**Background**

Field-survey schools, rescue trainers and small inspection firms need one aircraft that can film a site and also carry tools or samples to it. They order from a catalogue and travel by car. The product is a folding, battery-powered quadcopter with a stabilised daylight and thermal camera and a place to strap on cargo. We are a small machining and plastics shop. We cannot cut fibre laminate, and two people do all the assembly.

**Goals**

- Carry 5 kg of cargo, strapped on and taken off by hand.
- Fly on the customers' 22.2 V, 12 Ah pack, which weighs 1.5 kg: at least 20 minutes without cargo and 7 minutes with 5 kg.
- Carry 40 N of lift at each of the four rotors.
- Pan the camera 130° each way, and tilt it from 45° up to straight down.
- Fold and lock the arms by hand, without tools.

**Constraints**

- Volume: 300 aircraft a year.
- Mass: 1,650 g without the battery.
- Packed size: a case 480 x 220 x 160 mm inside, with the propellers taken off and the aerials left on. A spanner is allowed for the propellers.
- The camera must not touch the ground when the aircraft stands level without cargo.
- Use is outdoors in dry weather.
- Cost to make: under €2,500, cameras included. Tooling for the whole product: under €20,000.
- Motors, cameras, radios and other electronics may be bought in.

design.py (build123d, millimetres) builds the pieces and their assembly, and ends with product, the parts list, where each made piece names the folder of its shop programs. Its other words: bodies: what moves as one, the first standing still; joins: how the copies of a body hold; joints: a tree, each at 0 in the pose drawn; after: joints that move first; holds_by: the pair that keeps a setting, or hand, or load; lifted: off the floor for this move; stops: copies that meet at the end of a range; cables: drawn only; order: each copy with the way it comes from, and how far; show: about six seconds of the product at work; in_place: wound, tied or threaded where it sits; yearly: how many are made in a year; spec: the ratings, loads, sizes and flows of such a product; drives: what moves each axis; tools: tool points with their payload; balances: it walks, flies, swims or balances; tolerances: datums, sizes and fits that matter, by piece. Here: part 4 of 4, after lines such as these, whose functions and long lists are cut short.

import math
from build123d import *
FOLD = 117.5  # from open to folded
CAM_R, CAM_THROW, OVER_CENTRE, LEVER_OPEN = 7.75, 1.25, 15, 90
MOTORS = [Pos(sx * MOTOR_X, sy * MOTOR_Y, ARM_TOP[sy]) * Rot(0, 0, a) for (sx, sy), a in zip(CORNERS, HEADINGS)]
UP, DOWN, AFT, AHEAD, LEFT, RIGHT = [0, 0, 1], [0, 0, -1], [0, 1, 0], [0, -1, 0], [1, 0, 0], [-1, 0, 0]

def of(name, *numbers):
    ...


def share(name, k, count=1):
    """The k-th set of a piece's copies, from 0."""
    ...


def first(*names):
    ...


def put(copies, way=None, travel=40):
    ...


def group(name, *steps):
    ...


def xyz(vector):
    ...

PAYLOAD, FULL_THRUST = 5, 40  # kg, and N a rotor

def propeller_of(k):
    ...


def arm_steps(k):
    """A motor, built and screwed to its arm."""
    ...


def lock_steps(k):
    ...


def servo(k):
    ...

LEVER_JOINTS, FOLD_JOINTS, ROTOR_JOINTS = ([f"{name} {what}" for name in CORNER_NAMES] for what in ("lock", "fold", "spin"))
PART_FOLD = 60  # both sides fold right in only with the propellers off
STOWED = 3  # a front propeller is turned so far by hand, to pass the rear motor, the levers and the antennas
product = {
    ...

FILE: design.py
    "order": [
        *[step for k in range(4) for step in arm_steps(k)],
        *[group(name + " clamp", put(share("Clamp plate", k)), put(share("Spacer", k, 3), way, 10)) for k, (name, way) in enumerate((("rear", UP), ("front", DOWN)))],
        group("belly", put(first("Load holder")), {"put": first("Load strap"), "in_place": "threaded"}, put(first("Belly housing"), UP, 15), put(share("Belly screw", 0, 4), UP, 30),
              put(first("Regulator board"), UP, 30), put(share("Board screw", 0, 4), UP, 30)),
        group("pod", put(first("Radio housing")), {"put": ["Antenna jack-1"], "path": [[0, -11, 0], [-15, -10, 0], [0, 0, 25]]}, {"put": ["Antenna jack-2"], "path": [[0, -11, 0], [15, -10, 0], [0, 0, 25]]},
              put(of("Jack nut", 1, 2), AFT, 15)),
        group("socket", put(first("Battery socket") + of("Socket pin", 1, 2))),
        group("tail", put(first("Tail housing")), put(["@socket"], DOWN, 45), put(of("Socket screw", 1, 2), UP, 15)),
        group("flight board", put(first("Flight controller")), put(share("Stack grommet", 0, 4), UP, 10)),
        group("cameras", put(first("Camera carrier")), put(first("Daylight camera", "Thermal camera"), AHEAD, 15), put(share("Camera screw", 0, 4), AFT, 10), put(first("Head sensor"), AFT, 10)),
        group("face", put(first("Face plate")), put(first("Daylight window", "Thermal window"), AHEAD, 10)),
        group("pitch bearing", put(first("Pitch axle")), put(first("Pitch bearing outer", "Pitch bearing inner"), LEFT, 10)),
        group("camera head", put(first("Head shell")), put(servo(2), LEFT, 15), put(share("Bell screw", 2, 3), RIGHT, 45), put(["@pitch bearing"], RIGHT, 15),
              put(["@cameras"], AHEAD, 35), put(of("Carrier screw", 1, 2), AHEAD, 35), put(["@face"], AHEAD, 10)),
        group("hood", put(first("Hood")), put(first("Satellite receiver"), DOWN, 45)),
        group("lid", put(first("Top plate")), put(share("Gimbal damper", 0, 4), UP, 15), put(first("Gimbal base"), UP, 30), put(servo(0), DOWN, 20), put(share("Foot screw", 0, 3), UP, 25),
              put(first("Chin"), DOWN, 25), put(of("Chin screw", 1, 2), UP, 20), put(first("Yaw arm"), DOWN, 20), put(share("Bell screw", 0, 3), DOWN, 15),
              put(servo(1), AHEAD, 15), put(share("Foot screw", 1, 3), AFT, 10), put(first("Roll yoke"), AHEAD, 60), put(share("Bell screw", 1, 3), AHEAD, 15),
              put(["@camera head"], RIGHT, 70), put(share("Foot screw", 2, 3), LEFT, 10), put(first("Yoke arm"), RIGHT, 20), put(of("Yoke screw", 1, 2), RIGHT, 15),
              put(first("Axle washer"), RIGHT, 10), put(first("Axle screw"), RIGHT, 15),
              put(of("Cheek cap", 1), LEFT, 10), put(of("Cheek cap", 2), RIGHT, 10), put(first("Gimbal controller"), UP, 15), put(share("Board screw", 1, 4), UP, 15),
              put(["@hood"], UP, 45), put(of("Hood screw", 1, 2), DOWN, 25)),
        group("keel", put(first("Bottom plate")), put(share("Stack foot", 0, 4), UP, 15), put(share("Stack screw", 0, 4), DOWN), put(share("Holder post", 0, 4), DOWN, 15), put(share("Holder screw", 0, 4), UP),
              put(share("Standoff", 0, 4), UP, 15), put(share("Standoff screw", 0, 4), DOWN, 25), put(of("Pivot post", 1, 2), UP, 15), put(of("Post screw", 1, 2), DOWN, 25),
              put(first("Video radio"), DOWN, 20), put(share("Radio screw", 0, 4), UP, 15), put(["@pod"], DOWN, 30), put(share("Housing screw", 0, 4), DOWN, 30),
              put(first("Control receiver", "Capacitor saddle"), UP, 15), put(first("Capacitor"), UP, 20)),
        # The front joints are stacked upside down and the rear ones upright, so that each part stands on the two journals as soon as it is put
        put(["@front clamp"]), put(of("Pivot post", 3, 4), UP, 20), put(of("Thrust washer", 3), DOWN, 15), put(["@front left arm", "@front right arm"], DOWN, 70), put(of("Thrust washer", 4), DOWN, 15),
        put(["@keel"], DOWN, 45), put(of("Pivot screw", 3, 4) + share("Spacer screw", 1, 3), DOWN, 25),
        put(first("Image processor"), UP), put(share("Processor screw", 0, 4), DOWN, 15),
        put(first("Speed controller", "Speed controller sink"), UP, 35),
        put(first("Left side panel", "Right side panel"), UP), put(first("Nose housing"), UP), put(["@tail"], UP),
        put(["@rear clamp"], UP, 20), put(of("Thrust washer", 1), UP, 15), put(["@rear left arm", "@rear right arm"], UP, 25), put(of("Thrust washer", 2), UP, 15),
        # All leads are soldered to the speed controller now and snapped into their combs, before the flight controller covers its pads
        put(share("Stack spacer", 0, 4), UP, 30), put(["@flight board"], UP, 25), put(share("Stack nut", 0, 4), UP, 20),
        put(["@lid"], UP, 80), put(of("Pivot screw", 1, 2) + of("Post screw", 3, 4) + share("Spacer screw", 0, 3) + share("Standoff screw", 1, 4), UP, 25),
        *[step for k in range(4) for step in lock_steps(k)],
        # The regulator board is plugged in the open, on the slack of its leads; the feet's four screws take the belly off again
        put(["@belly"], DOWN, 30), put(share("Rubber foot", 0, 4) + share("Rubber foot washer", 0, 4), DOWN, 15), put(share("Rubber foot screw", 0, 4), DOWN, 20),
        put(first("Rear battery pad", "Front battery pad"), UP, 15), put(first("Left antenna", "Right antenna"), AFT, 15),
        put([propeller_of(k) for k in range(4)], UP, 25), put(share("Propeller nut", 0, 4), UP, 15),
    ],
    "show": [
        {"move": {**{name: 720 for name in ROTOR_JOINTS}, "gimbal yaw": 45, "gimbal pitch": 40}, "seconds": 1.2, "steady": True},
        {"move": {**{name: 1440 for name in ROTOR_JOINTS}, "gimbal yaw": -45, "gimbal roll": 20, "gimbal pitch": 90}, "seconds": 1.2, "steady": True},
        {"move": {**{name: 1800 + STOWED * (k > 1) for k, name in enumerate(ROTOR_JOINTS)}, "gimbal yaw": 0, "gimbal roll": 0, "gimbal pitch": 0}, "seconds": 1},
        {"move": {name: LEVER_OPEN for name in LEVER_JOINTS}, "seconds": 0.6},
        {"move": {FOLD_JOINTS[0]: FOLD, FOLD_JOINTS[1]: PART_FOLD}, "seconds": 1},
        {"move": {FOLD_JOINTS[2]: FOLD}, "seconds": 1},
    ],
    "spec": {"grams": 1650, "volts": 22.2, "size": [None, None, 124 + 12],
             "loads": [{"on": f"Motor base-{k + 1}", "newtons": FULL_THRUST, "way": UP, "at": xyz(place.position)} for k, place in enumerate(MOTORS)]},
}
